**Kick-off: small swinging-jaw air gripper**

Our lead customer rents handling robots by the week to packing and assembly shops. Its grippers come back knocked about, with worn seals, and go straight out again on a different robot. It needs a compressed-air gripper with two jaws that swing together, 90° each, from parallel until they lie clear of the part. With sales to other robot builders, plan for 5,000 a year. The assembled unit should cost us no more than €70.

**Performance**
- Air normally at 6 bar, at most 8. It must drive both opening and closing.
- At 6 bar with the jaws parallel, each jaw closes with 0.67 N m and opens with 0.83 N m.
- It carries 0.25 kg, held by friction 40 mm from the swing axes. Successive parts sit within 0.2 mm.
- Each movement takes under 0.1 s with light fingers, without add-on throttles.
- At rest, each jaw survives 100 N along its length, 2 N m about its swing axis and 4 N m sideways.

**Limits**
- 45 × 30 × 115 mm with the jaws parallel, 110 mm across with them open, 250 g.
- 5 to 50 °C, in halls with carton dust.
- The depot changes the sliding seals with hand tools and leaves the jaws in place.

**What it must fit**
- Two M5 air fittings with 8 mm hexagons.
- Magnetic position switches of two kinds: 4 mm round, and the 8 mm T-slot series.
- Robot plates: two M5 threads 32 mm apart, reachable from either wide face, which also pass M4 screws. On one narrow face, two M5 threads 14 mm apart with 7 mm centring sleeves, and two 4 mm dowels 16 mm apart, 12 mm nearer the base. Some robots take the gripper by its base; that pattern is yours.
- Existing fingers: two M4 screws 9 mm apart with a 2 mm dowel midway, 1.5 mm toward the gripped part.

Processes and suppliers are open.

---

## What the jaws ask of the air

Together the jaws need 1.34 N m closing and 1.66 N m opening. Opening needs more, so the full piston face opens them and the rod side closes them.

At 40 mm, 0.67 N m gives 16.75 N per finger. With a friction of 0.15, two fingers hold 2 × 16.75 × 0.15 = 5.0 N, twice the weight of 0.25 kg.

The hard case is one jaw meeting an obstacle first at 8 bar. It then takes the whole piston force.

## One piston, two jaws, little height

z is measured from the base.

| Choice | Taken | Alternative, and why it loses |
|---|---|---|
| Drive | Rollers on a fork, each in a straight jaw slot; 12.6 mm stroke | Rack and toothed jaws: a 9.6 mm pitch radius for the opening torque, so 15.1 mm of stroke. Teeth on three pieces, and full speed into the stop |
| Bore | 20 mm | 16 mm: 76 N of pull after seal friction needs a 17.7 mm lever, which puts the roller up to 16.2 mm from its pivot. In a 45 mm width the pivots stand at most 16 mm off centre, so the jaw roots collide |
| Side thrust | Fork guided in the head | Rod bush alone: about 1,000 N on a 4 mm long bush, 31 MPa |
| Housing | Extruded body, separate head | One piece: the 21.94 mm fork can't pass the rod wall, so the top must be open and then covered |

## A lever that is long at both ends

Each roller runs 6.2 mm inboard of its pivot. The slot points at the pivot and lies 40° below level when the jaws are parallel. The lever is 6.2 / cos² of the slot's angle: 10.6 mm at the grip, 6.2 mm at 40° open, and 15.0 mm fully open. The jaws therefore slow down before the open stop. The price is a weaker grip in mid-swing.

| At 6 bar, parallel | Closing | Opening |
|---|---|---|
| Piston force | 0.6 × 264 = 159 N | 0.6 × 314 = 188 N |
| Less 15 N for seals | 144 N | 173 N |
| Needed at 10.6 mm | 127 N | 157 N |

With a friction of 0.1 at the greased pins, I estimate 1.41 and 1.70 N m. The stroke has 0.26 mm to spare, which takes each jaw 1.4° past parallel.

## When one jaw takes everything

Near full opening at 8 bar, the roller carries 251 / cos 50° = 391 N and the fork is pushed sideways with 251 × tan 50° = 299 N. The fork's round ends slide in the head's 22 mm bore. They see a mean of 299 / (13.5 × 3.7) = 6 MPa there. With the jaws parallel, only 5.8 mm of their height is guided, and 211 N gives a mean of 9.8 MPa.

Roller contact reaches about 1,090 MPa (0.418 × √(391 × 210,000 / (4.9 × 2.475))), so both roller and jaw are hardened.

A sideways 4 N m puts 4,000 / (5 × 5.5² / 6) = 159 MPa in the jaw bar beside an M4 thread. The jaw's flanks meet the slot walls before the bore cocks on its pin: 0.06 mm over 8.4 mm of wall is 0.0071 rad, against 0.05 / 4.9 = 0.0102 rad. That holds at nominal sizes; the jaws, their slots and pivot holes, the fork and the head's bore still need fits of their own.

## A cylinder between switch slots

The section is 40 × 26 mm. Round switch slots lie in the wide faces and T-slots in the narrow ones. The thinnest wall under pressure, between the end cap's 20.5 mm seat and a round slot, is 1.42 mm, with about 0.8 × 10.25 / 1.42 = 5.8 MPa in it at 8 bar. A ring magnet on the piston works the switches.

The end cap sees 0.8 × 330 = 264 N and bears on a retaining ring. The rod seal is held by a bush, and the bush by its press fit alone. Within the general ±0.2 mm its seat could come out 0.16 mm too wide, so it is bored to 13.985 mm H7, which keeps the bush at least 0.020 mm tight. At 50 °C, aluminium outgrows bronze by about 14 × 5×10⁻⁶ × 30 = 0.002 mm, so the fit stays at least 0.018 mm tight against the seal's 51 N.

The head sits on a tongue, centred by a 21.92 mm pilot. Four 3 mm pins only hold it down: (251 + 2 × 100) / (4 × 7.07) = 16 MPa in shear under a straight pull.

## Pieces at 5,000 a year

The cost aim settles two of the shapes. An extrusion brings every switch slot with it, and moulding gives the jaw its outline and cam slot without milling hard stainless.

| Piece | Material | Process and what it asks |
|---|---|---|
| Body | Aluminium 6063-T6 | Extruded, sawn, machined, hard anodised; constant section |
| Head | Aluminium 6061-T6 | Milled from flat bar, hard anodised; slots and pin holes in one set-up |
| Jaws (2) | Stainless 420 | Metal injection moulded, hardened, ground; flat flanks |
| Fork | 42CrMo4 | Turned and milled from hardened bar; reamed pin holes |
| Rollers (2) | 100Cr6 | Turned, hardened, ground |
| Rod | Stainless 420 | Turned, flats milled, ground |
| Piston, retainer, cap | Aluminium 6061-T6 | Turned |
| Buffers (2) | TPU | Injection moulded |

Bought: pivot pins, head pins, needle rollers as drive pins, sintered bronze bush, three seals, PTFE guide ring, magnet and retaining ring.

## Air in, nothing electrical

Both M5 ports are in one narrow face, in 9.5 mm spot faces that clear the fittings' hexagons. A 1 mm drilling leads from each to its end of the bore and acts as a fixed throttle. I estimate about 41 ms to open and 52 ms to close with bare jaws. Hoses run to the robot's 5/2 valve. The only cables are those of the switches.

## Building it, and changing seals

1. Rod seal and bush go into the body from above.
2. The piston, complete with magnet, rod and buffers, goes in from the base.
3. The fork, with its rollers and pins, screws on to the rod from above.
4. Cap and retaining ring close the base.
5. The head goes on and is pinned, then each jaw slides in and gets its pivot pin.

For new seals, the ring comes out and an M3 screw pulls the cap. A screwdriver in the piston's slot unscrews the rod from the fork, which the jaws keep from turning. Strong locker at the piston and weak locker at the fork make the right joint let go.

## Check against the brief

| Target | Verdict |
|---|---|
| 90° per jaw | Reached at nominal sizes only, with nothing to spare: 0.1 mm in the height of the open stop shifts it by 0.4°, so that height needs a close tolerance or the stroke a reserve at that end |
| 0.67 / 0.83 N m | 0.70 / 0.85 N m calculated; friction to be tested |
| 0.25 kg at 40 mm | At an assumed friction of 0.15, 5.0 N holds the 2.5 N weight at rest, but lifting at 1 g takes 4.9 N. Friction to be tested, the robots' acceleration to be asked of the customer |
| Parts within 0.2 mm | To be tested; fork play alone, 0.036 mm after anodising, gives about 0.06 mm each way |
| Under 0.1 s | To be tested |
| Jaw loads | To be tested; 159 MPa calculated in the bar. At 6 bar, 2 N m can push a closed jaw back against the air |
| 45 × 30 × 115 mm; 110 mm open | Met: 40 × 26 × 100.5 mm; 96 mm |
| 250 g | Met without the hose valve described below: 218 g, which leaves just under 32 g if the valve travels along |
| 5 to 50 °C | To be tested; the bush stays tight at 50 °C |
| Carton dust | To be tested; the jaw slots are closely filled but have no wipers |
| Seal change | To be tested; the jaws stay in place, but the rod seal must be folded in through the rod's 8.2 mm hole |
| Fittings, switches, plates, fingers | Sizes match: 9.5 mm spot faces over hexagons 9.2 mm across corners; 4.3 mm round slots and T-slots with a 5.2 mm mouth; plate threads 32 and 14 mm apart, dowels 16 mm apart and 12 mm lower; finger threads 9 mm apart, dowel 1.5 mm inward. Dowel holes and sleeve seats have yet to be given fits, and switching is to be tested; the base adds two M5 threads and a 4 mm dowel hole |
| €70 | Not costed; extrusion, moulded jaws and standard pins serve it, but pieces, tooling and assembly must be priced before release |

Trade-offs I accept:
- At 40° open, a jaw closes with only about 0.43 N m.
- Heavy fingers need exhaust throttles at the valve.
- Only 0.67 mm of metal lies between the retaining ring's groove and the round switch slots, outside the pressurised length.
- A worn bush means drawing pins.

One hazard I don't accept, and holding the part without air is still missed: loss of air releases the part, and a moving robot can throw its 0.25 kg at someone. Before release, the closing hose needs a piloted non-return valve close to the gripper, with a hand vent for caught fingers and seal changes. Which valve, whether it travels with the gripper from robot to robot, and what it takes of the €70 have to be worked out; how long it holds with worn seals, and whether opening stays under 0.1 s, has to be tested. The model doesn't have this valve or its hand vent yet.

design.py (build123d, millimetres) builds the pieces and their assembly, and ends with product, the parts list, where each made piece names the folder of its shop programs. Its other words: bodies: what moves as one, the first standing still; joins: how the copies of a body hold; joints: a tree, each at 0 in the pose drawn; flexible: thin and springy; stops: copies that meet at the end of a range; loops: pins that close a linkage; order: each copy with the way it comes from, and how far; show: about six seconds of the product at work; stands: false if it is held, hung or bolted down; mounted: what a wall, door or bench holds; along: threaded on before the wire is fixed; part_of: the larger machine; yearly: how many are made in a year; spec: the ratings, loads, sizes and flows of such a product; drives: what moves each axis; tools: tool points with their payload; tolerances: datums, sizes and fits that matter, by piece.

FILE: design.py
"""Double-acting pneumatic radial gripper, size 20: one piston swings two jaws through 90 degrees each."""
from math import atan, cos, degrees, pi, radians, sin, sqrt, tan

from build123d import *


# Threads (major diameter, pitch), pins and edges
M3, M4, M5 = (3, 0.5), (4, 0.7), (5, 0.8)
DRILL_POINT, REAMING = 140, 0.2
THREAD_MOUTH, EDGE, BREAK = 0.3, 0.3, 0.2
PRESS, RUN = 0.015, 0.03  # holes lie this much under the size of a bought pin or bush, or over it
PIVOT_D, PIVOT_L = 4, 26  # ISO 8734, m6
PIN_D, PIN_L, NEEDLE_L = 3, 10, 9.8  # head pins ISO 8734, m6; drive pins DIN 5402-3, 0 to -0.002

# Body: an extrusion, with a tongue for the head; the slots of the back and the port side mirror the others
# The hard coat of body and head stands 0.012 proud of each face, and every play against them has room for it.
WIDTH, DEPTH, CORNER_R = 40, 26, 1
SEAM_Z, SEAM_GAP, BODY_H = 48, 0.15, 59  # the head bears on the top of the tongue; the gap lies under its cheeks
CHEEK_GAP, TONGUE_PLAY = 16, 0.08
TONGUE = CHEEK_GAP - TONGUE_PLAY
HEAD_BORE, TONGUE_BLEND = 22, 6.5  # one bore centres the head on the tongue's round pilot and guides the fork
C_SLOT_X, C_SLOT_D, C_SLOT_MOUTH, C_SLOT_SINK = 8.5, 4.3, 3, 2.1  # C-slot for 4 mm round proximity switches
T_SLOT_MOUTH, T_SLOT_W, T_SLOT_DEPTH = 5.2, 6.6, 6.8  # T-slot for 8 mm series proximity switches
T_SLOT_LIP, T_SLOT_RAMP, T_SLOT_R = 2.8, 1, 0.5
DOVETAIL_MOUTH, DOVETAIL_W, DOVETAIL_DEPTH = 9, 11, 1.2
LIP_R = 0.25

# Body: mounting faces
CROSS_X, CROSS_Z = 16, 44  # M5 from either wide face; an M4 screw passes right through
HEAD_PIN_Z = 53.5
# The pilot centres the head and the pins only hold it down: the tongue's holes have room for the scatter of both patterns
TONGUE_HOLE, PIN_POSITION = PIN_D + RUN, 0.02
SIDE_Y, SIDE_Z = 7, 37
SIDE_THREAD, SIDE_DRILL = 5.8, 7.2  # depths
SLEEVE_D, SLEEVE_DEPTH, SLEEVE_MOUTH = 7, 1.6, 0.4  # seat for a 7 mm centring sleeve
DOWEL_D, DOWEL_Y, DOWEL_Z = 4, 8, 25  # ISO 8734 dowel, 4 mm
DOWEL_DEPTH, DOWEL_DRILL = 5, 5.7
BASE_X, BASE_Y, BASE_THREAD, BASE_DRILL = 15, 8.5, 10, 12.5  # two M5 and a dowel hole in the base
BASE_THREADS, BASE_DOWEL = [(BASE_X, -BASE_Y), (-BASE_X, BASE_Y)], (-BASE_X, -BASE_Y)

# Body: M5 air ports (y, z) in the +x face
PORT_Y, SPOT_D, SPOT_DEPTH = 7.7, 9.5, DOVETAIL_DEPTH  # room for a fitting's 8 mm hexagon
CLOSE_PORT = (-PORT_Y, 36.5)  # feeds the rod side; half a diameter of metal lies between it and the cross thread
OPEN_PORT = (PORT_Y, 10)  # feeds the cap side
RUNOUT_W = 6  # the closing port's spot face runs out through the front corner
RUNOUT_Z = CLOSE_PORT[1] + (SPOT_D - RUNOUT_W) / 2
GASKET_D, GASKET_DEPTH = 8.5, SPOT_DEPTH + 0.25  # seat for an M5 fitting's sealing ring, below the extruded surface
PORT_THREAD, PORT_DRILL = 5.2, 6.5
# Each airway is also the fixed throttle that holds the jaws to their rated speed; heavy fingers need the host's throttles too
AIRWAY_D, AIRWAY_Y, AIRWAY_DROP, AIRWAY_END_X = 1, 6.5, 0.7, 7  # passes between the C-slot and the T-slot
AIRWAYS = [(AIRWAY_Y * y / PORT_Y, z - AIRWAY_DROP) for y, z in (CLOSE_PORT, OPEN_PORT)]

# Body: the cylinder, from the base upward
RECESS_D, RECESS_DEPTH = 21, 3.75  # the cap can sink 0.3 inward past its working place, clear of the ring's groove
CLIP_GROOVE_D, CLIP_GROOVE_W, CLIP_Z = 22, 1.1, 1.5  # DIN 472, 21 x 1
CAP_SEAT, CAP_SEAT_TOP = 20.5, 10.2  # the lower airway opens in this seat, which is wider than the free piston seal
BORE, BORE_TOP, LEAD_ANGLE = 20, 36.5, 30  # fine-bored to Ra 0.4
ROD_HOLE, ROD_LAND = 8.2, 1
GLAND_D, GLAND_W, GLAND_Z = 12, 2.5, BORE_TOP + ROD_LAND  # for a lip seal 8 x 12 x 2; the bush closes it
BUSH_BORE, BUSH_SIZE, BUSH_L, BUSH_Z = 8, 14, 4, GLAND_Z + GLAND_W
BUSH_D = BUSH_SIZE + 0.03  # r7; its bore is 8 H7 once it is pressed in over a sizing mandrel
BUSH_SEAT = BUSH_SIZE - PRESS  # this fit alone holds the rod seal against the air, also in a warm body
POCKET_L, POCKET_W, POCKET_R, POCKET_Z = 23, 15, 6.2, BUSH_Z + BUSH_L
NOTCH_W, NOTCH_DEPTH = 6, 3  # clears the heels of the jaws

# Head
HEAD_TOP, SHOULDER_R = 81.5, 7
HEAD_H = HEAD_TOP - SEAM_Z
PIVOT_X, PIVOT_Z, PIN_MOUTH = 13.5, 66, 0.5
JAW_SLOT_X = 10
DIMPLE_X, DIMPLE_D = -9.5, 1
ROOF = 2

# Jaw, about its pivot: x outward, y along the bar
JAW_T, JAW_W, JAW_L = 5.5, 9, 34.5
# A side moment lays the ground flanks against the slot's walls before the bore can cock on its pin
JAW_SLOT_W, JAW_BORE = JAW_T + 0.06, PIVOT_D + 0.05
HUB_R, LOBE_R, ROOT_R = 6.5, 12.5, 0.6
FINGER_X, FINGER_END, FINGER_PITCH = HUB_R - JAW_W / 2, 5, 9
FINGER_THREADS = [(FINGER_X, JAW_L - FINGER_END - k * FINGER_PITCH) for k in (0, 1)]
FINGER_DOWEL_D, FINGER_DOWEL_SHIFT = 2, 1.5
FINGER_DOWEL = (FINGER_X - FINGER_DOWEL_SHIFT, JAW_L - FINGER_END - FINGER_PITCH / 2)
CAM_ANGLE, CAM_ARM, CAM_W = 40, 6.2, 5  # the slot's slope when closed, pivot to the roller's track, width
CAM_START, HEEL, HEEL_R = CAM_ARM - 0.15, 3, 1

# Travel. With the jaws parallel the lever is 10.6 mm: at 6 bar, less 15 N for the seals and a friction of 0.1
# at the greased pins, both together close with 1.41 N m and open with 1.70 N m (rated 1.34 and 1.66).
# The lever is least, 6.2 mm, at 40 degrees open, where both together close with 0.86 N m.
SWING = 90
STROKE = 12.85
OPENING = CAM_ARM * (tan(radians(CAM_ANGLE)) + tan(radians(SWING - CAM_ANGLE)))
OVERTRAVEL = STROKE - OPENING
PAST_PARALLEL = degrees(atan(tan(radians(CAM_ANGLE)) + OVERTRAVEL / CAM_ARM)) - CAM_ANGLE

# Fork and rollers
ROLLER_X, ROLLER_Z = PIVOT_X - CAM_ARM, PIVOT_Z - CAM_ARM * tan(radians(CAM_ANGLE))
ROLLER_D, ROLLER_L = CAM_W - 0.05, JAW_T
FORK_D, FORK_W, FORK_H, FORK_GAP, FORK_EDGE = HEAD_BORE - 0.06, 10, 20.5, ROLLER_L + 0.2, 0.5
STEM_D, STEM_H, BRIDGE_H, FORK_PIN_H = 9.6, 6, 9, 16
BRIDGE_W, BRIDGE_R = 7.6, 2.6  # the bridge passes between the hubs of the jaws
FORK_Z = ROLLER_Z - FORK_PIN_H
PILOT_D, PILOT_DEPTH = 7, 2.5  # the rod's neck bears on the floor of this socket

# End cap
CLIP_T, CLIP_BORE, CLIP_SHIFT, CLIP_GAP = 1, 18.2, 0.5, 4
CLIP_LUG_D, CLIP_LUG_AT, CLIP_EYE = 4, (3.7, 8), 2
CAP_Z, CAP_H, CAP_FLANGE_H = CLIP_Z + CLIP_T, 5.5, 1
CAP_D, CAP_FLANGE_D = CAP_SEAT - 0.08, RECESS_D - 0.08
CAP_CORD, CAP_GROOVE_D, CAP_GROOVE_W, CAP_GROOVE_Z = 1.5, 18.1, 2, 2.4  # O-ring 18 x 1.5
CAP_THREAD, CAP_DRILL = 3.5, 4.3  # blind M3, for the screw that pulls the cap out

# Piston group
BUFFER_D, BUFFER_H, BUFFER_BORE, BUFFER_RECESS_D, BUFFER_LIP = 17, 2, 7.6, 9.4, 1
BUFFER_LEAD, VENT_W, VENT_DEPTH = 0.4, 1.5, 0.5  # the vents let air under a buffer that lies on its stop
PISTON_Z = CAP_Z + CAP_H + BUFFER_H + OVERTRAVEL
PISTON_D, PISTON_H = 19.7, 8
SEAL_GROOVE_D, SEAL_GROOVE_W, SEAL_GROOVE_Z = 14, 2.5, 1  # for a pneumatic profile seal 20 x 14 x 2.2
GUIDE_D, GUIDE_L, GUIDE_SPLIT = BORE - 0.06, 2.5, 1
GUIDE_GROOVE_D, GUIDE_GROOVE_W, GUIDE_GROOVE_Z = 16.9, 2.6, 4.4  # ISO 10766 guide strip, 2.5 wide
STUD_NECK_D, STUD_D, STUD_H = 8, 8.8, 1.5  # holds the lower buffer
STUD_SLOT, STUD_SLOT_DEPTH = 1.5, 1.4  # takes a 1.2 x 8 driver
MAGNET_D, MAGNET_BORE, MAGNET_H = 19, 12, 2
PISTON_HUB_D, PISTON_HUB_H = MAGNET_BORE - 0.2, MAGNET_H + 0.15  # the retainer is clamped on the hub, not on the magnet
PISTON_TOP = PISTON_H + PISTON_HUB_H
PISTON_THREAD, PISTON_DRILL = 7.9, 9.15
RETAINER_D, RETAINER_BORE, RETAINER_T = 18, 5.1, 1.5
ROD_Z = PISTON_Z + PISTON_TOP + RETAINER_T
ROD_D, ROD_L = BUSH_BORE - 0.04, FORK_Z + PILOT_DEPTH - ROD_Z
ROD_STUD_L, FORK_STUD_L, ROD_RELIEF_D, ROD_RELIEF_W, ROD_TIP = 8.2, BRIDGE_H - PILOT_DEPTH, 3.8, 1.5, 0.5
NECK_D, NECK_L, FLATS, FLATS_L = PILOT_D - 0.02, 2.8, 6, 2.6  # neck and spanner flats pass inside the rod seal's lip

# Sliding seals
LIP_PRELOAD = 0.2  # how far a free lip or bead stands beyond the face that it seals on
SEAL_W, SEAL_FOOT, SEAL_WEB, SEAL_BEAD = 2.2, 1, 0.7, 1.4
CUP_H, CUP_BACK, CUP_LIP = 2, 0.8, 0.5

UP = (Align.CENTER, Align.CENTER, Align.MIN)


def core(thread):
    """The tap drill of a thread."""
    return thread[0] - thread[1]


def point(d):
    """The length of a drill's point."""
    return d / 2 / tan(radians(DRILL_POINT / 2))


def lead(step):
    """The length of a lead-in that a seal passes."""
    return step / tan(radians(LEAD_ANGLE))


def on_face(at, normal):
    return Plane(origin=at, z_dir=normal).location


def disc(d, z, h, mode=Mode.ADD):
    """A round feature on the z axis of the piece being built."""
    with Locations((0, 0, z)):
        Cylinder(d / 2, h, align=UP, mode=mode)


def groove(outer, root, z, w):
    disc(outer + 1, z, w, Mode.SUBTRACT)
    disc(root, z, w)


def rim(builder, d, z):
    """The circular edge of that diameter at that height."""
    return [e for e in builder.edges().filter_by(GeomType.CIRCLE)
            if abs(2 * e.radius - d) < 1e-4 and (e.arc_center - Vector(0, 0, z)).length < 1e-4]


def turned(profile):
    """A cutter's shape: (radius, z) revolved about z."""
    with BuildPart() as tool:
        with BuildSketch(Plane.XZ):
            Polygon(*profile, align=None)
        revolve(axis=Axis.Z)
    return tool.part


def countersink(d, mouth):
    return turned([(0, 0), (d / 2 + mouth, 0), (0, -d / 2 - mouth)])


def blind_hole(d, length, drill, depth, mouth, flat=False):
    """Drilled to depth, then reamed or tapped to d over length."""
    r, c = d / 2, drill / 2
    return turned([(0, 0), (r + mouth, 0), (r, -mouth), (r, -length), (c, -length), (c, -depth),
                   (0, -depth - (0 if flat else point(drill)))])


def tapped_hole(thread, length, depth, flat=False):
    return blind_hole(thread[0], length, core(thread), depth, THREAD_MOUTH, flat)


def flared(start, mouth, width):
    """The corners of a slot along x, whose walls open at 45 degrees just before its mouth."""
    wall = [(start, -width / 2), (mouth - EDGE, -width / 2), (mouth + 1, -width / 2 - EDGE - 1)]
    return wall + [(x, -y) for x, y in reversed(wall)]


def body_section():
    """The extrusion: a T-slot under a shallow dovetail in each narrow face, two C-slots in each wide face."""
    x = WIDTH / 2
    flank = [(x, DOVETAIL_MOUTH / 2), (x - DOVETAIL_DEPTH, DOVETAIL_W / 2), (x - DOVETAIL_DEPTH, T_SLOT_MOUTH / 2),
             (x - T_SLOT_LIP, T_SLOT_MOUTH / 2), (x - T_SLOT_LIP - T_SLOT_RAMP, T_SLOT_W / 2), (x - T_SLOT_DEPTH, T_SLOT_W / 2)]
    with BuildSketch() as section:
        RectangleRounded(WIDTH, DEPTH, CORNER_R)
        with PolarLocations(0, 2):
            Polygon(*flank, *[(u, -v) for u, v in reversed(flank)], align=None, mode=Mode.SUBTRACT)
        with GridLocations(2 * C_SLOT_X, DEPTH - 2 * C_SLOT_SINK, 2, 2):
            Circle(C_SLOT_D / 2, mode=Mode.SUBTRACT)
        with GridLocations(2 * C_SLOT_X, DEPTH, 2, 2):
            Rectangle(C_SLOT_MOUTH, 2 * C_SLOT_SINK, mode=Mode.SUBTRACT)
        lips = flank[:3] + [(C_SLOT_X + side * C_SLOT_MOUTH / 2, DEPTH / 2) for side in (-1, 1)]
        for corners, radius in ((lips, LIP_R), (flank[-1:], T_SLOT_R)):
            fillet([v for v in section.vertices() if any(abs(abs(v.X) - a) + abs(abs(v.Y) - b) < 1e-4 for a, b in corners)], radius)
    return section.sketch


def tongue_outline(play=0, length=WIDTH + 2):
    """Two flats that clock the head, blended into the round pilot that centres it."""
    with BuildSketch() as outline:
        Rectangle(length, CHEEK_GAP - play)
        Circle((HEAD_BORE - play) / 2)
        fillet(outline.vertices().filter_by(lambda v: abs(v.X) < HEAD_BORE / 2), TONGUE_BLEND)
    return outline.sketch


def make_body():
    section, tongue = body_section(), tongue_outline(TONGUE_PLAY)
    cylinder = turned([(0, 0), (RECESS_D / 2 + EDGE, 0), (RECESS_D / 2, EDGE), (RECESS_D / 2, RECESS_DEPTH),
                       (CAP_SEAT / 2, RECESS_DEPTH + lead((RECESS_D - CAP_SEAT) / 2)), (CAP_SEAT / 2, CAP_SEAT_TOP),
                       (BORE / 2, CAP_SEAT_TOP + lead((CAP_SEAT - BORE) / 2)), (BORE / 2, BORE_TOP),
                       (ROD_HOLE / 2, BORE_TOP), (ROD_HOLE / 2, GLAND_Z), (GLAND_D / 2, GLAND_Z),
                       (GLAND_D / 2, BUSH_Z - lead(EDGE)), (GLAND_D / 2 + EDGE, BUSH_Z), (BUSH_SEAT / 2, BUSH_Z),
                       (BUSH_SEAT / 2, POCKET_Z), (0, POCKET_Z)])
    side_thread = tapped_hole(M5, SIDE_THREAD, SIDE_DRILL)
    base_thread = tapped_hole(M5, BASE_THREAD, BASE_DRILL)
    port_thread = tapped_hole(M5, PORT_THREAD, PORT_DRILL, flat=True)
    dowel_hole = blind_hole(DOWEL_D, DOWEL_DEPTH, DOWEL_D - REAMING, DOWEL_DRILL, BREAK)
    thread_mouth, sleeve_mouth = countersink(M5[0], THREAD_MOUTH), countersink(SLEEVE_D, SLEEVE_MOUTH)
    pin_mouth = countersink(TONGUE_HOLE, EDGE)
    with BuildPart() as body:
        extrude(section, BODY_H)
        # tongue
        with BuildSketch(Plane.XY.offset(SEAM_Z - SEAM_GAP)):
            Rectangle(WIDTH, DEPTH)
            add(tongue, mode=Mode.SUBTRACT)
        extrude(amount=BODY_H, mode=Mode.SUBTRACT)
        chamfer([e for e in body.edges().group_by(Axis.Z)[-1] if abs(e.center().Y) > TONGUE / 2 - EDGE], EDGE)
        # cylinder, rod gland and ring groove
        add(cylinder, mode=Mode.SUBTRACT)
        disc(CLIP_GROOVE_D, CLIP_Z, CLIP_GROOVE_W, Mode.SUBTRACT)
        # pocket for the fork, notches for the jaws
        with BuildSketch(Plane.XY.offset(POCKET_Z)):
            RectangleRounded(POCKET_L, POCKET_W, POCKET_R)
        extrude(amount=BODY_H - POCKET_Z, mode=Mode.SUBTRACT)
        chamfer(rim(body, BUSH_SEAT, POCKET_Z), EDGE)
        with Locations((0, 0, BODY_H - NOTCH_DEPTH)):
            Box(WIDTH - 2 * (T_SLOT_DEPTH - T_SLOT_R), NOTCH_W, NOTCH_DEPTH, align=UP, mode=Mode.SUBTRACT)
        # cross threads, and H7 holes for the head pins
        with BuildSketch(Plane.XZ):
            with Locations((0, CROSS_Z)), GridLocations(2 * CROSS_X, 0, 2, 1):
                Circle(M5[0] / 2)
            with Locations((0, HEAD_PIN_Z)), GridLocations(2 * CROSS_X, 0, 2, 1):
                Circle(TONGUE_HOLE / 2)
        extrude(amount=DEPTH, both=True, mode=Mode.SUBTRACT)
        for mouth, across, z in ((thread_mouth, DEPTH, CROSS_Z), (pin_mouth, TONGUE, HEAD_PIN_Z)):
            with Locations(*[on_face((x, side * across / 2, z), (0, side, 0)) for x in (-CROSS_X, CROSS_X) for side in (-1, 1)]):
                add(mouth, mode=Mode.SUBTRACT)
        # side mounting face
        with Locations(*[on_face((-WIDTH / 2, y, SIDE_Z), (-1, 0, 0)) for y in (-SIDE_Y, SIDE_Y)]):
            disc(SLEEVE_D, -SLEEVE_DEPTH, SLEEVE_DEPTH, Mode.SUBTRACT)
            add(sleeve_mouth, mode=Mode.SUBTRACT)
            with Locations((0, 0, -SLEEVE_DEPTH)):
                add(side_thread, mode=Mode.SUBTRACT)
        with Locations(*[on_face((-WIDTH / 2, y, DOWEL_Z), (-1, 0, 0)) for y in (-DOWEL_Y, DOWEL_Y)]):
            add(dowel_hole, mode=Mode.SUBTRACT)
        # base
        with Locations(*[on_face((*at, 0), (0, 0, -1)) for at in BASE_THREADS]):
            add(base_thread, mode=Mode.SUBTRACT)
        with Locations(on_face((*BASE_DOWEL, 0), (0, 0, -1))):
            add(dowel_hole, mode=Mode.SUBTRACT)
        # ports, each with its airway to one end of the bore
        with Locations(*[on_face((WIDTH / 2 - GASKET_DEPTH, *at), (1, 0, 0)) for at in (CLOSE_PORT, OPEN_PORT)]):
            disc(SPOT_D, GASKET_DEPTH - SPOT_DEPTH, SPOT_DEPTH, Mode.SUBTRACT)
            disc(GASKET_D, 0, GASKET_DEPTH, Mode.SUBTRACT)
            add(port_thread, mode=Mode.SUBTRACT)
        with Locations((WIDTH / 2, -PORT_Y, RUNOUT_Z)):
            Box(SPOT_DEPTH, DEPTH / 2, RUNOUT_W, align=(Align.MAX, Align.MAX, Align.CENTER), mode=Mode.SUBTRACT)
        with Locations(*[on_face((AIRWAY_END_X, *at), (1, 0, 0)) for at in AIRWAYS]):
            disc(AIRWAY_D, 0, WIDTH / 2, Mode.SUBTRACT)
    return body.part


def head_outline():
    with BuildSketch() as outline:
        Rectangle(WIDTH, HEAD_H, align=(Align.CENTER, Align.MIN))
        fillet(outline.vertices().group_by(Axis.Y)[-1], SHOULDER_R)
    return outline.sketch


def make_head():
    """z = 0 is the lower edge of the cheeks."""
    outline = Plane.XZ * head_outline()
    holes = [(PIVOT_D - PRESS, PIVOT_X, PIVOT_Z - SEAM_Z), (PIN_D - PRESS, CROSS_X, HEAD_PIN_Z - SEAM_Z)]
    mouths = [countersink(d, PIN_MOUTH) for d, _, _ in holes]
    gap, bore_mouth, dimple = tongue_outline(), countersink(HEAD_BORE, EDGE), countersink(DIMPLE_D, 0)
    with BuildPart() as head:
        extrude(outline, DEPTH / 2, both=True)
        chamfer([e for e in head.faces().filter_by(Axis.Y).edges() if e.center().Z > 0.1], EDGE)
        # gap between the cheeks, whose floor is the seat, and the bore for pilot and fork
        extrude(gap, BODY_H - SEAM_Z, mode=Mode.SUBTRACT)
        disc(HEAD_BORE, 0, HEAD_H - ROOF, Mode.SUBTRACT)
        with Locations(on_face((0, 0, 0), (0, 0, -1))):
            add(bore_mouth, mode=Mode.SUBTRACT)
        # slots for the jaws, with a lead-in at each narrow face
        with BuildSketch(), PolarLocations(0, 2):
            Polygon(*flared(JAW_SLOT_X, WIDTH / 2, JAW_SLOT_W), align=None)
        extrude(amount=HEAD_H, mode=Mode.SUBTRACT)
        # pivot and head pin holes
        for (d, x, z), mouth in zip(holes, mouths):
            with BuildSketch(Plane.XZ), Locations((-x, z), (x, z)):
                Circle(d / 2)
            extrude(amount=DEPTH, both=True, mode=Mode.SUBTRACT)
            with Locations(*[on_face((u, side * DEPTH / 2, z), (0, side, 0)) for u in (-x, x) for side in (-1, 1)]):
                add(mouth, mode=Mode.SUBTRACT)
        with Locations(on_face((DIMPLE_X, -DEPTH / 2, PIVOT_Z - SEAM_Z), (0, -1, 0))):
            add(dimple, mode=Mode.SUBTRACT)
    return head.part


def jaw_outline(slot=CAM_W):
    """Bar, hub and lobe. The cam slot is open at the rim; its lower wall is the heel."""
    inner = HUB_R - JAW_W
    cam = Rot(0, 0, 180 + CAM_ANGLE)  # x runs out along the slot, y toward the heel
    with BuildSketch() as outline:
        Circle(LOBE_R)
        with Locations((FINGER_X, 0)):
            Rectangle(LOBE_R, 2 * LOBE_R, align=(Align.MIN, Align.CENTER), mode=Mode.SUBTRACT)
        with Locations(cam * Pos(0, CAM_W / 2 + HEEL)):
            Rectangle(2 * LOBE_R, LOBE_R, align=(Align.CENTER, Align.MIN), mode=Mode.SUBTRACT)
        Circle(HUB_R)
        with Locations((inner, 0)):
            Rectangle(JAW_W, JAW_L, align=Align.MIN)
        with Locations(cam * Pos(CAM_START + LOBE_R / 2, 0)):
            SlotCenterToCenter(LOBE_R, slot, mode=Mode.SUBTRACT)
        heel_tip, *mouth, root = outline.vertices().filter_by(lambda v: abs(Vector(v).length - LOBE_R) < 1e-4).sort_by(Axis.Y)
        heel_root = outline.vertices().filter_by(lambda v: abs(Vector(v).length - HUB_R) < 1e-4).sort_by(Axis.Y)[0]
        for corners, radius in (([heel_tip, heel_root], HEEL_R), ([*mouth, root], ROOT_R)):
            fillet([outline.vertices().sort_by_distance(Vector(c))[0] for c in corners], radius)
        chamfer(outline.vertices().group_by(Axis.Y)[-1], EDGE)
    return outline.sketch


def make_jaw():
    outline = jaw_outline()
    mouths = [(countersink(M4[0], BREAK), FINGER_THREADS), (countersink(FINGER_DOWEL_D, EDGE), [FINGER_DOWEL]),
              (countersink(JAW_BORE, EDGE), [(0, 0)])]  # the pivot's lead-ins also hold its grease
    with BuildPart() as jaw:
        extrude(outline, JAW_T / 2, both=True)
        chamfer(jaw.faces().filter_by(Axis.Z).edges(), EDGE)
        Hole(JAW_BORE / 2)
        with Locations(*FINGER_THREADS):
            Hole(M4[0] / 2)
        with Locations(FINGER_DOWEL):
            Hole(FINGER_DOWEL_D / 2)
        for mouth, places in mouths:
            with Locations(*[on_face((*at, side * JAW_T / 2), (0, 0, side)) for at in places for side in (-1, 1)]):
                add(mouth, mode=Mode.SUBTRACT)
    return jaw.part


def fork_gap():
    """The straight walls and the lead-in of the gap between the fork's cheeks, on the +x side of the bridge."""
    return flared(BRIDGE_W / 2 + BRIDGE_R, sqrt(FORK_D ** 2 - (FORK_GAP + 2 * EDGE) ** 2) / 2, FORK_GAP)


def make_fork():
    """A crosshead: its round ends slide in the head's bore, which takes the side thrust of a jaw that is loaded alone."""
    mouth = countersink(PIN_D - PRESS, EDGE)
    with BuildPart() as fork:
        disc(STEM_D, 0, STEM_H)
        disc(FORK_D, STEM_H, FORK_H - STEM_H)
        chamfer(rim(fork, FORK_D, STEM_H) + rim(fork, FORK_D, FORK_H), FORK_EDGE)
        Box(WIDTH, FORK_W, FORK_H, align=UP, mode=Mode.INTERSECT)
        # gap for the jaws: over the bridge, and right through on either side of it
        with Locations((0, 0, BRIDGE_H)):
            Box(WIDTH, FORK_GAP, FORK_H, align=UP, mode=Mode.SUBTRACT)
        with BuildSketch(Plane.XY.offset(STEM_H - BREAK)):
            with GridLocations(BRIDGE_W + FORK_D, 0, 2, 1):
                RectangleRounded(FORK_D, FORK_GAP, BRIDGE_R)
            with PolarLocations(0, 2):
                Polygon(*fork_gap(), align=None)
        extrude(amount=FORK_H, mode=Mode.SUBTRACT)
        # socket and thread for the rod
        disc(PILOT_D, 0, PILOT_DEPTH, Mode.SUBTRACT)
        chamfer(rim(fork, PILOT_D, 0), EDGE)
        Hole(M5[0] / 2)
        # holes for the drive pins
        with BuildSketch(Plane.XZ), Locations((-ROLLER_X, FORK_PIN_H), (ROLLER_X, FORK_PIN_H)):
            Circle((PIN_D - PRESS) / 2)
        extrude(amount=FORK_W, both=True, mode=Mode.SUBTRACT)
        with Locations(*[on_face((x, -FORK_W / 2, FORK_PIN_H), (0, -1, 0)) for x in (-ROLLER_X, ROLLER_X)]):
            add(mouth, mode=Mode.SUBTRACT)
    return fork.part


def make_piston_rod():
    """z = 0 is the shoulder that clamps the retainer."""
    neck_z, taper = ROD_L - NECK_L, lead((ROD_D - NECK_D) / 2)
    with BuildPart() as rod:
        disc(ROD_D, 0, neck_z - taper)
        with Locations((0, 0, neck_z - taper)):
            Cone(ROD_D / 2, NECK_D / 2, taper, align=UP)
        disc(NECK_D, neck_z, NECK_L)
        chamfer(rim(rod, NECK_D, ROD_L), BREAK)
        with Locations((0, 0, ROD_L - FLATS_L)), GridLocations(0, FLATS + ROD_D, 1, 2):
            Box(ROD_D, ROD_D, FLATS_L, align=UP, mode=Mode.SUBTRACT)
        # studs for the piston and the fork
        disc(ROD_RELIEF_D, -ROD_RELIEF_W, ROD_L + 2 * ROD_RELIEF_W)
        disc(M5[0], -ROD_STUD_L, ROD_STUD_L - ROD_RELIEF_W)
        disc(M5[0], ROD_L + ROD_RELIEF_W, FORK_STUD_L - ROD_RELIEF_W)
        chamfer(rim(rod, M5[0], -ROD_STUD_L) + rim(rod, M5[0], ROD_L + FORK_STUD_L), ROD_TIP)
    return rod.part


def make_piston():
    rod_hole = tapped_hole(M5, PISTON_THREAD, PISTON_DRILL, flat=True)  # blind, so that no air passes the thread
    with BuildPart() as piston:
        disc(PISTON_D, 0, PISTON_H)
        chamfer(rim(piston, PISTON_D, 0) + rim(piston, PISTON_D, PISTON_H), EDGE)
        groove(PISTON_D, SEAL_GROOVE_D, SEAL_GROOVE_Z, SEAL_GROOVE_W)
        groove(PISTON_D, GUIDE_GROOVE_D, GUIDE_GROOVE_Z, GUIDE_GROOVE_W)
        disc(PISTON_HUB_D, PISTON_H, PISTON_HUB_H)
        chamfer(rim(piston, PISTON_HUB_D, PISTON_TOP), EDGE)
        disc(STUD_NECK_D, -BUFFER_LIP, BUFFER_LIP)
        disc(STUD_D, -STUD_H, STUD_H - BUFFER_LIP)
        chamfer(rim(piston, STUD_D, -STUD_H), EDGE)
        with Locations((0, 0, -STUD_H)):
            Box(BUFFER_D, STUD_SLOT, STUD_SLOT_DEPTH, align=UP, mode=Mode.SUBTRACT)
        with Locations((0, 0, PISTON_TOP)):
            add(rod_hole, mode=Mode.SUBTRACT)
    return piston.part


def make_end_cap():
    """Air and the piston press it on the retaining ring; inward, its cone meets the lead-in of its seat."""
    puller_hole = tapped_hole(M3, CAP_THREAD, CAP_DRILL, flat=True)
    with BuildPart() as cap:
        disc(CAP_FLANGE_D, 0, CAP_FLANGE_H)
        with Locations((0, 0, CAP_FLANGE_H)):
            Cone(CAP_FLANGE_D / 2, CAP_D / 2, lead((CAP_FLANGE_D - CAP_D) / 2), align=UP)
        disc(CAP_D, 0, CAP_H)
        groove(CAP_D, CAP_GROOVE_D, CAP_GROOVE_Z, CAP_GROOVE_W)
        chamfer(rim(cap, CAP_D, CAP_H), EDGE)
        with Locations(on_face((0, 0, 0), (0, 0, -1))):
            add(puller_hole, mode=Mode.SUBTRACT)
    return cap.part


def sleeve(outer, inner, length, edge=0):
    """A plain ring on z = 0, with its outer edges broken if asked."""
    with BuildPart() as ring:
        disc(outer, 0, length)
        if edge:
            chamfer(ring.edges().filter_by(GeomType.CIRCLE), edge)
        Hole(inner / 2)
    return ring.part


def make_roller():
    return sleeve(ROLLER_D, PIN_D + RUN, ROLLER_L, BREAK)


def make_magnet_retainer():
    return sleeve(RETAINER_D, RETAINER_BORE, RETAINER_T)


def make_buffer():
    with BuildPart() as buffer:
        disc(BUFFER_D, 0, BUFFER_H)
        Hole(BUFFER_BORE / 2)
        chamfer(rim(buffer, BUFFER_BORE, 0), BUFFER_LEAD)
        disc(BUFFER_RECESS_D, BUFFER_LIP, BUFFER_H, Mode.SUBTRACT)
        with Locations((0, 0, BUFFER_H - VENT_DEPTH)), PolarLocations(BUFFER_D / 2, 4, 45):
            Box(BUFFER_D / 2, VENT_W, VENT_DEPTH, align=UP, mode=Mode.SUBTRACT)
    return buffer.part


# Bought parts
def make_dowel(d, length):
    with BuildPart() as pin:
        disc(d, 0, length)
        chamfer(pin.edges().filter_by(GeomType.CIRCLE), d / 10)
    return pin.part


def make_o_ring(cord, inner, outer):
    """Centred between the two diameters of its gland, with the cord left round, not squeezed."""
    with BuildPart() as ring:
        Torus((inner + outer) / 4, cord / 2)
    return ring.part


def make_ring_magnet():
    return sleeve(MAGNET_D, MAGNET_BORE, MAGNET_H)


def make_piston_seal():
    """Double-acting: a round bead on a thin web, which presses lightly on the bore. z = 0 is its middle."""
    foot, bead = SEAL_GROOVE_D / 2 - LIP_PRELOAD, BORE / 2 + LIP_PRELOAD - SEAL_BEAD / 2
    with BuildPart() as seal:
        with BuildSketch(Plane.XZ):
            with Locations((foot, 0)):
                RectangleRounded(SEAL_FOOT, SEAL_W, EDGE, align=(Align.MIN, Align.CENTER))
                Rectangle(bead - foot, SEAL_WEB, align=(Align.MIN, Align.CENTER))
            with Locations((bead, 0)):
                Circle(SEAL_BEAD / 2)
        revolve(axis=Axis.Z)
    return seal.part


def make_rod_seal():
    """A U-cup; its lips, at z = 0, face the pressure."""
    rod, wall = BUSH_BORE / 2, GLAND_D / 2
    inner, outer, root = rod - LIP_PRELOAD, wall + LIP_PRELOAD, CUP_H - CUP_BACK
    return turned([(inner, 0), (inner + CUP_LIP, 0), (rod + BREAK + CUP_LIP, root), (wall - BREAK - CUP_LIP, root),
                   (outer - CUP_LIP, 0), (outer, 0), (wall - BREAK, CUP_H), (rod + BREAK, CUP_H)])


def make_rod_bush():
    with BuildPart() as bush:
        disc(BUSH_D, 0, BUSH_L)
        Hole(BUSH_BORE / 2)
        chamfer(bush.edges().filter_by(GeomType.CIRCLE), EDGE)
    return bush.part


def make_guide_ring():
    with BuildPart() as ring:
        disc(GUIDE_D, 0, GUIDE_L)
        Hole(GUIDE_GROOVE_D / 2)
        Box(GUIDE_D, GUIDE_SPLIT, GUIDE_L, align=(Align.MAX, Align.CENTER, Align.MIN), mode=Mode.SUBTRACT)
    return ring.part


def make_retaining_ring():
    x, y = CLIP_LUG_AT
    with BuildPart() as ring:
        with BuildSketch():
            Circle(CLIP_GROOVE_D / 2)
            with Locations((0, CLIP_SHIFT)):
                Circle(CLIP_BORE / 2, mode=Mode.SUBTRACT)
            with Locations((-x, y), (x, y)):
                Circle(CLIP_LUG_D / 2)
                Circle(CLIP_EYE / 2, mode=Mode.SUBTRACT)
            Rectangle(CLIP_GAP, CLIP_GROOVE_D, align=(Align.CENTER, Align.MIN), mode=Mode.SUBTRACT)
        extrude(amount=CLIP_T)
    return ring.part


if __name__ == "__main__":
    ALONG_Y = (-90, 0, 0)
    jaw, roller, buffer = make_jaw(), make_roller(), make_buffer()
    pivot_pin, pin, needle = make_dowel(PIVOT_D, PIVOT_L), make_dowel(PIN_D, PIN_L), make_dowel(PIN_D, NEEDLE_L)
    assembly = Compound(children=[
        Location((0, 0, 0)) * make_body(),  # Body-1
        Location((0, 0, SEAM_Z)) * make_head(),  # Head-1
        Location((-PIVOT_X, 0, PIVOT_Z), (90, 180, 0)) * jaw,  # Jaw-1
        Location((PIVOT_X, 0, PIVOT_Z), (90, 0, 0)) * jaw,  # Jaw-2
        *[Location((x, -PIVOT_L / 2, PIVOT_Z), ALONG_Y) * pivot_pin for x in (-PIVOT_X, PIVOT_X)],  # Pivot pin
        *[Location((x, y, HEAD_PIN_Z), ALONG_Y) * pin for x in (-CROSS_X, CROSS_X) for y in (-DEPTH / 2, DEPTH / 2 - PIN_L)],  # Head pin
        Location((0, 0, FORK_Z)) * make_fork(),  # Fork-1
        *[Location((x, -NEEDLE_L / 2, ROLLER_Z), ALONG_Y) * needle for x in (-ROLLER_X, ROLLER_X)],  # Drive pin
        *[Location((x, -ROLLER_L / 2, ROLLER_Z), ALONG_Y) * roller for x in (-ROLLER_X, ROLLER_X)],  # Roller
        Location((0, 0, ROD_Z)) * make_piston_rod(),  # Piston rod-1
        Location((0, 0, PISTON_Z)) * make_piston(),  # Piston-1
        Location((0, 0, PISTON_Z + SEAL_GROOVE_Z + SEAL_GROOVE_W / 2)) * make_piston_seal(),  # Piston seal-1
        Location((0, 0, PISTON_Z + GUIDE_GROOVE_Z)) * make_guide_ring(),  # Guide ring-1
        Location((0, 0, PISTON_Z + PISTON_H)) * make_ring_magnet(),  # Ring magnet-1
        Location((0, 0, PISTON_Z + PISTON_TOP)) * make_magnet_retainer(),  # Magnet retainer-1
        Location((0, 0, PISTON_Z), (180, 0, 0)) * buffer,  # Buffer-1
        Location((0, 0, ROD_Z)) * buffer,  # Buffer-2
        Location((0, 0, BUSH_Z - CUP_H)) * make_rod_seal(),  # Rod seal-1
        Location((0, 0, BUSH_Z)) * make_rod_bush(),  # Rod bush-1
        Location((0, 0, CAP_Z)) * make_end_cap(),  # End cap-1
        Location((0, 0, CAP_Z + CAP_GROOVE_Z + CAP_GROOVE_W / 2)) * make_o_ring(CAP_CORD, CAP_GROOVE_D, CAP_SEAT),  # Cap seal-1
        Location((0, 0, CLIP_Z)) * make_retaining_ring(),  # Retaining ring-1
    ])

BAR, MOST_BAR = 6, 8
RING_AREA = pi / 4 * (BORE ** 2 - ROD_D ** 2)
CAM_COS, CAM_SIN = cos(radians(CAM_ANGLE)), sin(radians(CAM_ANGLE))
GRIP_X, GRIP_Z = PIVOT_X + HUB_R - JAW_W, PIVOT_Z + FINGER_DOWEL[1]
PORT_X = WIDTH / 2 - GASKET_DEPTH - 1
LUG_Y, CHEEK_Y = (T_SLOT_W + TONGUE) / 4, (CHEEK_GAP + DEPTH) / 4  # the middles of the tongue's lugs and of the head's cheeks

product = {
    "name": "Pneumatic radial two-finger gripper, size 20",
    "yearly": 5000,
    "pieces": {
        "Body": {"folder": "body", "material": "aluminium 6063-T6", "finish": "anodised aluminium"},
        "Head": {"folder": "head", "material": "aluminium 6061-T6", "finish": "anodised aluminium"},
        "Jaw": {"folder": "jaw", "material": "stainless steel 420", "finish": "stainless steel"},
        "Fork": {"folder": "fork", "material": "alloy steel 42CrMo4", "finish": "blackened steel",
                 "threads": [{"male": False, "d": M5[0], "pitch": M5[1], "from": [0, 0, PILOT_DEPTH], "to": [0, 0, BRIDGE_H]}]},
        "Roller": {"folder": "roller", "material": "bearing steel 100Cr6", "finish": "steel"},
        "Piston rod": {"folder": "piston_rod", "material": "stainless steel 420", "finish": "stainless steel",  # bar that is sold quenched and tempered
                       "threads": [{"male": True, "d": M5[0], "pitch": M5[1], "from": [0, 0, -ROD_RELIEF_W], "to": [0, 0, -ROD_STUD_L]},
                                   {"male": True, "d": M5[0], "pitch": M5[1], "from": [0, 0, ROD_L + ROD_RELIEF_W], "to": [0, 0, ROD_L + FORK_STUD_L]}]},
        "Piston": {"folder": "piston", "material": "aluminium 6061-T6", "finish": "aluminium",
                   "threads": [{"male": False, "d": M5[0], "pitch": M5[1], "from": [0, 0, PISTON_TOP], "to": [0, 0, PISTON_TOP - PISTON_THREAD]}]},
        "Magnet retainer": {"folder": "magnet_retainer", "material": "aluminium 6061-T6", "finish": "aluminium"},
        "End cap": {"folder": "end_cap", "material": "aluminium 6061-T6", "finish": "anodised aluminium"},
        "Buffer": {"folder": "buffer", "material": "TPU", "finish": "#c8a24a plastic"},
        "Pivot pin": {"bought": "hardened dowel pin ISO 8734 4x26 type A", "material": "bearing steel 100Cr6", "finish": "steel"},
        "Head pin": {"bought": "hardened dowel pin ISO 8734 3x10", "material": "stainless steel 420", "finish": "stainless steel"},
        "Drive pin": {"bought": "hardened needle roller DIN 5402-3 3x9.8 G2", "material": "bearing steel 100Cr6", "finish": "steel"},
        "Rod bush": {"bought": "oil-filled sintered bronze plain bush 8x14x4", "material": "sintered bronze", "finish": "bronze"},
        "Piston seal": {"bought": "double-acting low-friction pneumatic piston profile seal 20x14x2.2", "material": "rubber NBR", "finish": "black rubber"},
        "Rod seal": {"bought": "pneumatic rod lip seal, U-cup 8x12x2", "material": "rubber NBR", "finish": "black rubber"},
        "Cap seal": {"bought": "ORING 18x1.5", "material": "rubber NBR"},
        "Guide ring": {"bought": "split PTFE piston guide ring ISO 10766 20x2.5", "material": "PTFE", "finish": "brown plastic", "flexible": True},
        "Ring magnet": {"bought": "bonded NdFeB ring magnet 19x12x2, axial", "material": "magnet", "finish": "dark grey plastic", "grams": 2},
        "Retaining ring": {"bought": "internal circlip DIN 472 21x1", "material": "spring steel", "finish": "blackened steel", "flexible": True},
    },
    # The head pin holes of each piece are reamed in one set-up, and placed from its seat (A), its pilot (B) and its front flat (C).
    "tolerances": {
        "Body": {"general": "ISO 2768-mK",
                 "datums": [[CROSS_X, LUG_Y, BODY_H], [0, (HEAD_BORE - TONGUE_PLAY) / 2, HEAD_PIN_Z], [CROSS_X, -TONGUE / 2, HEAD_PIN_Z + PIN_D]],
                 "features": [{"at": [x + TONGUE_HOLE / 2, y, HEAD_PIN_Z], "size": "H7", "position": PIN_POSITION, "ra": 0.8}
                              for x in (-CROSS_X, CROSS_X) for y in (-LUG_Y, LUG_Y)]
                 + [{"at": [0, BUSH_SEAT / 2, BUSH_Z + BUSH_L / 2], "size": "H7", "ra": 0.8}]},  # the seat of the rod bush
        "Head": {"general": "ISO 2768-mK",
                 "datums": [[CROSS_X, LUG_Y, BODY_H - SEAM_Z], [0, HEAD_BORE / 2, HEAD_PIN_Z - SEAM_Z], [CROSS_X, -CHEEK_GAP / 2, HEAD_PIN_Z + PIN_D - SEAM_Z]],
                 "features": [{"at": [x + (PIN_D - PRESS) / 2, y, HEAD_PIN_Z - SEAM_Z], "size": "H7", "position": PIN_POSITION, "ra": 0.8}
                              for x in (-CROSS_X, CROSS_X) for y in (-CHEEK_Y, CHEEK_Y)]},
        # Only their press fit keeps the drive pins in the fork's cheeks.
        "Fork": {"general": "ISO 2768-mK",
                 "features": [{"at": [x + (PIN_D - PRESS) / 2, side * (FORK_GAP + FORK_W) / 4, FORK_PIN_H], "size": "H6", "ra": 0.8}
                              for x in (-ROLLER_X, ROLLER_X) for side in (-1, 1)]},
    },
    # The rollers turn on their pins
    "bodies": {
        "frame": ["Body-1"],
        "piston": ["Piston-1", "Piston seal-1", "Guide ring-1", "Ring magnet-1", "Magnet retainer-1", "Piston rod-1", "Buffer-1", "Buffer-2",
                   "Fork-1", "Drive pin-1", "Drive pin-2", "Roller-1", "Roller-2"],
        "left": ["Jaw-1"],
        "right": ["Jaw-2"],
    },
    "joins": [
        *[[f"Pivot pin-{k}", "Head-1", "press"] for k in (1, 2)],
        *[[f"Head pin-{k}", "Head-1", "press"] for k in (1, 2, 3, 4)],
        *[[f"Drive pin-{k}", "Fork-1", "press"] for k in (1, 2)],
        ["Rod bush-1", "Body-1", "press"],
        ["Buffer-1", "Piston-1", "snap"],
        ["Buffer-2", "Piston rod-1", "press"],  # stretched over the rod, and captive on it
    ],
    "joints": [
        {"name": "stroke", "type": "slide", "on": "frame", "moves": "piston", "at": [0, 0, PISTON_Z], "axis": [0, 0, 1], "range": [-OVERTRAVEL, OPENING]},
        {"name": "left jaw", "type": "hinge", "on": "frame", "moves": "left", "at": [-PIVOT_X, 0, PIVOT_Z], "axis": [0, -1, 0], "range": [-PAST_PARALLEL, SWING]},
        {"name": "right jaw", "type": "hinge", "on": "frame", "moves": "right", "at": [PIVOT_X, 0, PIVOT_Z], "axis": [0, 1, 0], "range": [-PAST_PARALLEL, SWING]},
    ],
    "loops": [
        {"between": ["left", "piston"], "type": "slot", "at": [-ROLLER_X, 0, ROLLER_Z], "axis": [0, 1, 0], "along": [CAM_COS, 0, -CAM_SIN]},
        {"between": ["right", "piston"], "type": "slot", "at": [ROLLER_X, 0, ROLLER_Z], "axis": [0, 1, 0], "along": [-CAM_COS, 0, -CAM_SIN]},
    ],
    "stops": [
        {"joint": "stroke", "at": -OVERTRAVEL, "between": ["Buffer-1", "End cap-1"]},
        {"joint": "stroke", "at": OPENING, "between": ["Buffer-2", "Body-1"]},
    ],
    # Supply: air at 1 to 8 bar from the host's 5/2 valve, through the two M5 ports. The gripper has no electrics;
    # the host's proximity switches go into the slots and sense the ring magnet. Without air nothing keeps the grip.
    # Rated and peak are the pull at 6 and 8 bar; the push is 188 and 251 N
    "drives": [{"joint": "stroke", "by": ["Body-1", "Piston-1"], "rated": round(RING_AREA * BAR / 10),
                "peak": round(RING_AREA * MOST_BAR / 10), "speed": 300, "brake": False}],
    "tools": [{"on": "Jaw-1", "at": [-GRIP_X, 0, GRIP_Z], "payload_kg": 0.25}],
    # Seals and buffers are stretched, and the slit rings sprung, on their way in
    # Greased for life as it is put together, with silicone-free lithium grease NLGI 2 for -30 to 100 C: the three seals and their grooves,
    # the cylinder, the rod, the head's bore and slots, the drive pins and rollers, and the jaws' flanks, cam slots and pivot bores.
    # For new seals the ring and the cap come out, and the piston with its rod is unscrewed from the base; no pin is drawn.
    "order": [
        {"put": ["Body-1"]},
        {"put": ["Rod seal-1"], "from": [0, 0, 1], "travel": 25},
        {"put": ["Rod bush-1"], "from": [0, 0, 1], "travel": 20},
        {"group": "piston unit", "steps": [
            {"put": ["Piston-1"]},
            {"put": ["Piston seal-1"], "from": [0, 0, -1], "travel": 8},
            {"put": ["Guide ring-1"], "from": [0, 0, 1], "travel": 10},
            {"put": ["Ring magnet-1"], "from": [0, 0, 1], "travel": 6},
            {"put": ["Magnet retainer-1"], "from": [0, 0, 1], "travel": 6},
            {"put": ["Piston rod-1"], "from": [0, 0, 1], "travel": 12},  # by its flats, 2.5 N m, high-strength locker
            {"put": ["Buffer-1"], "from": [0, 0, -1], "travel": 5},
            {"put": ["Buffer-2"], "from": [0, 0, 1], "travel": 35}]},
        {"put": ["@piston unit"], "from": [0, 0, -1], "travel": 55},
        {"group": "driver", "steps": [
            {"put": ["Fork-1"]},
            {"put": ["Roller-1", "Roller-2"], "from": [0, 0, 1], "travel": 10},
            {"put": ["Drive pin-1"], "from": [0, -1, 0], "travel": 14},  # a steel spacer between the cheeks bears the press
            {"put": ["Drive pin-2"], "from": [0, -1, 0], "travel": 14}]},
        {"put": ["@driver"], "from": [0, 0, 1], "travel": 20},  # held by its flats while the piston is turned, 2.5 N m, low-strength locker
        {"group": "cap", "steps": [{"put": ["End cap-1"]}, {"put": ["Cap seal-1"], "from": [0, 0, 1], "travel": 6}]},
        {"put": ["@cap"], "from": [0, 0, -1], "travel": 14},
        {"put": ["Retaining ring-1"], "from": [0, 0, -1], "travel": 8},
        {"put": ["Head-1"], "from": [0, 0, 1], "travel": 25},
        {"put": ["Head pin-1", "Head pin-3"], "from": [0, -1, 0], "travel": 14},
        {"put": ["Head pin-2", "Head pin-4"], "from": [0, 1, 0], "travel": 14},
        # Each pivot pin is pressed with a 0.03 feeler beside the jaw, so that the slot keeps its width.
        {"put": ["Jaw-1"], "path": [[-8 * CAM_COS, 0, 8 * CAM_SIN], [-20, 0, 0]]},
        {"put": ["Pivot pin-1"], "from": [0, -1, 0], "travel": 30},
        {"put": ["Jaw-2"], "path": [[8 * CAM_COS, 0, 8 * CAM_SIN], [20, 0, 0]]},
        {"put": ["Pivot pin-2"], "from": [0, -1, 0], "travel": 30},
    ],
    "show": [
        {"move": {"stroke": OPENING}, "seconds": 1.8},
        {"move": {"stroke": -OVERTRAVEL}, "seconds": 1.8},
        {"move": {"stroke": OPENING}, "seconds": 1.1},
        {"move": {"stroke": 0}, "seconds": 1.3},
    ],
    "stands": False,
    "mounted": ["Body-1"],
    "part_of": "handling robot",
    "spec": {
        "size": [WIDTH, DEPTH, PIVOT_Z + JAW_L],
        "grams": 218.4,
        "mates": [["Body-1", "M5"], ["Jaw-1", "M4"], ["Jaw-2", "M4"]],
        # 670 N mm is a jaw's rated closing torque at 6 bar at the end of its swing, parallel to the other, where it has 700
        # after all losses. On the way there it only carries its finger, with 430 N mm at the least.
        "work": [{"drive": "stroke", "by": "fluid", "out": out, "travel": SWING, "newtons": 670, "rated": round(RING_AREA * BAR / 10)}
                 for out in ("left jaw", "right jaw")],
        "loads": [{"on": "Jaw-1", "newtons": 100, "way": [0, 0, 1], "at": [-PIVOT_X - FINGER_X, 0, GRIP_Z]},
                  {"on": "Jaw-2", "newtons": 4000 / FINGER_DOWEL[1], "way": [0, 1, 0], "at": [PIVOT_X + FINGER_X, 0, GRIP_Z]},
                  {"joint": "right jaw", "newton_metres": 2},
                  {"in": "Body-1", "bar": MOST_BAR}],
        "flows": [{"of": "air", "bar": MOST_BAR, "in": [PORT_X, y, z], "out": [-(BORE + BUFFER_D) / 4, 0, z - AIRWAY_DROP], "bore": AIRWAY_D}
                  for y, z in (CLOSE_PORT, OPEN_PORT)],
    },
}
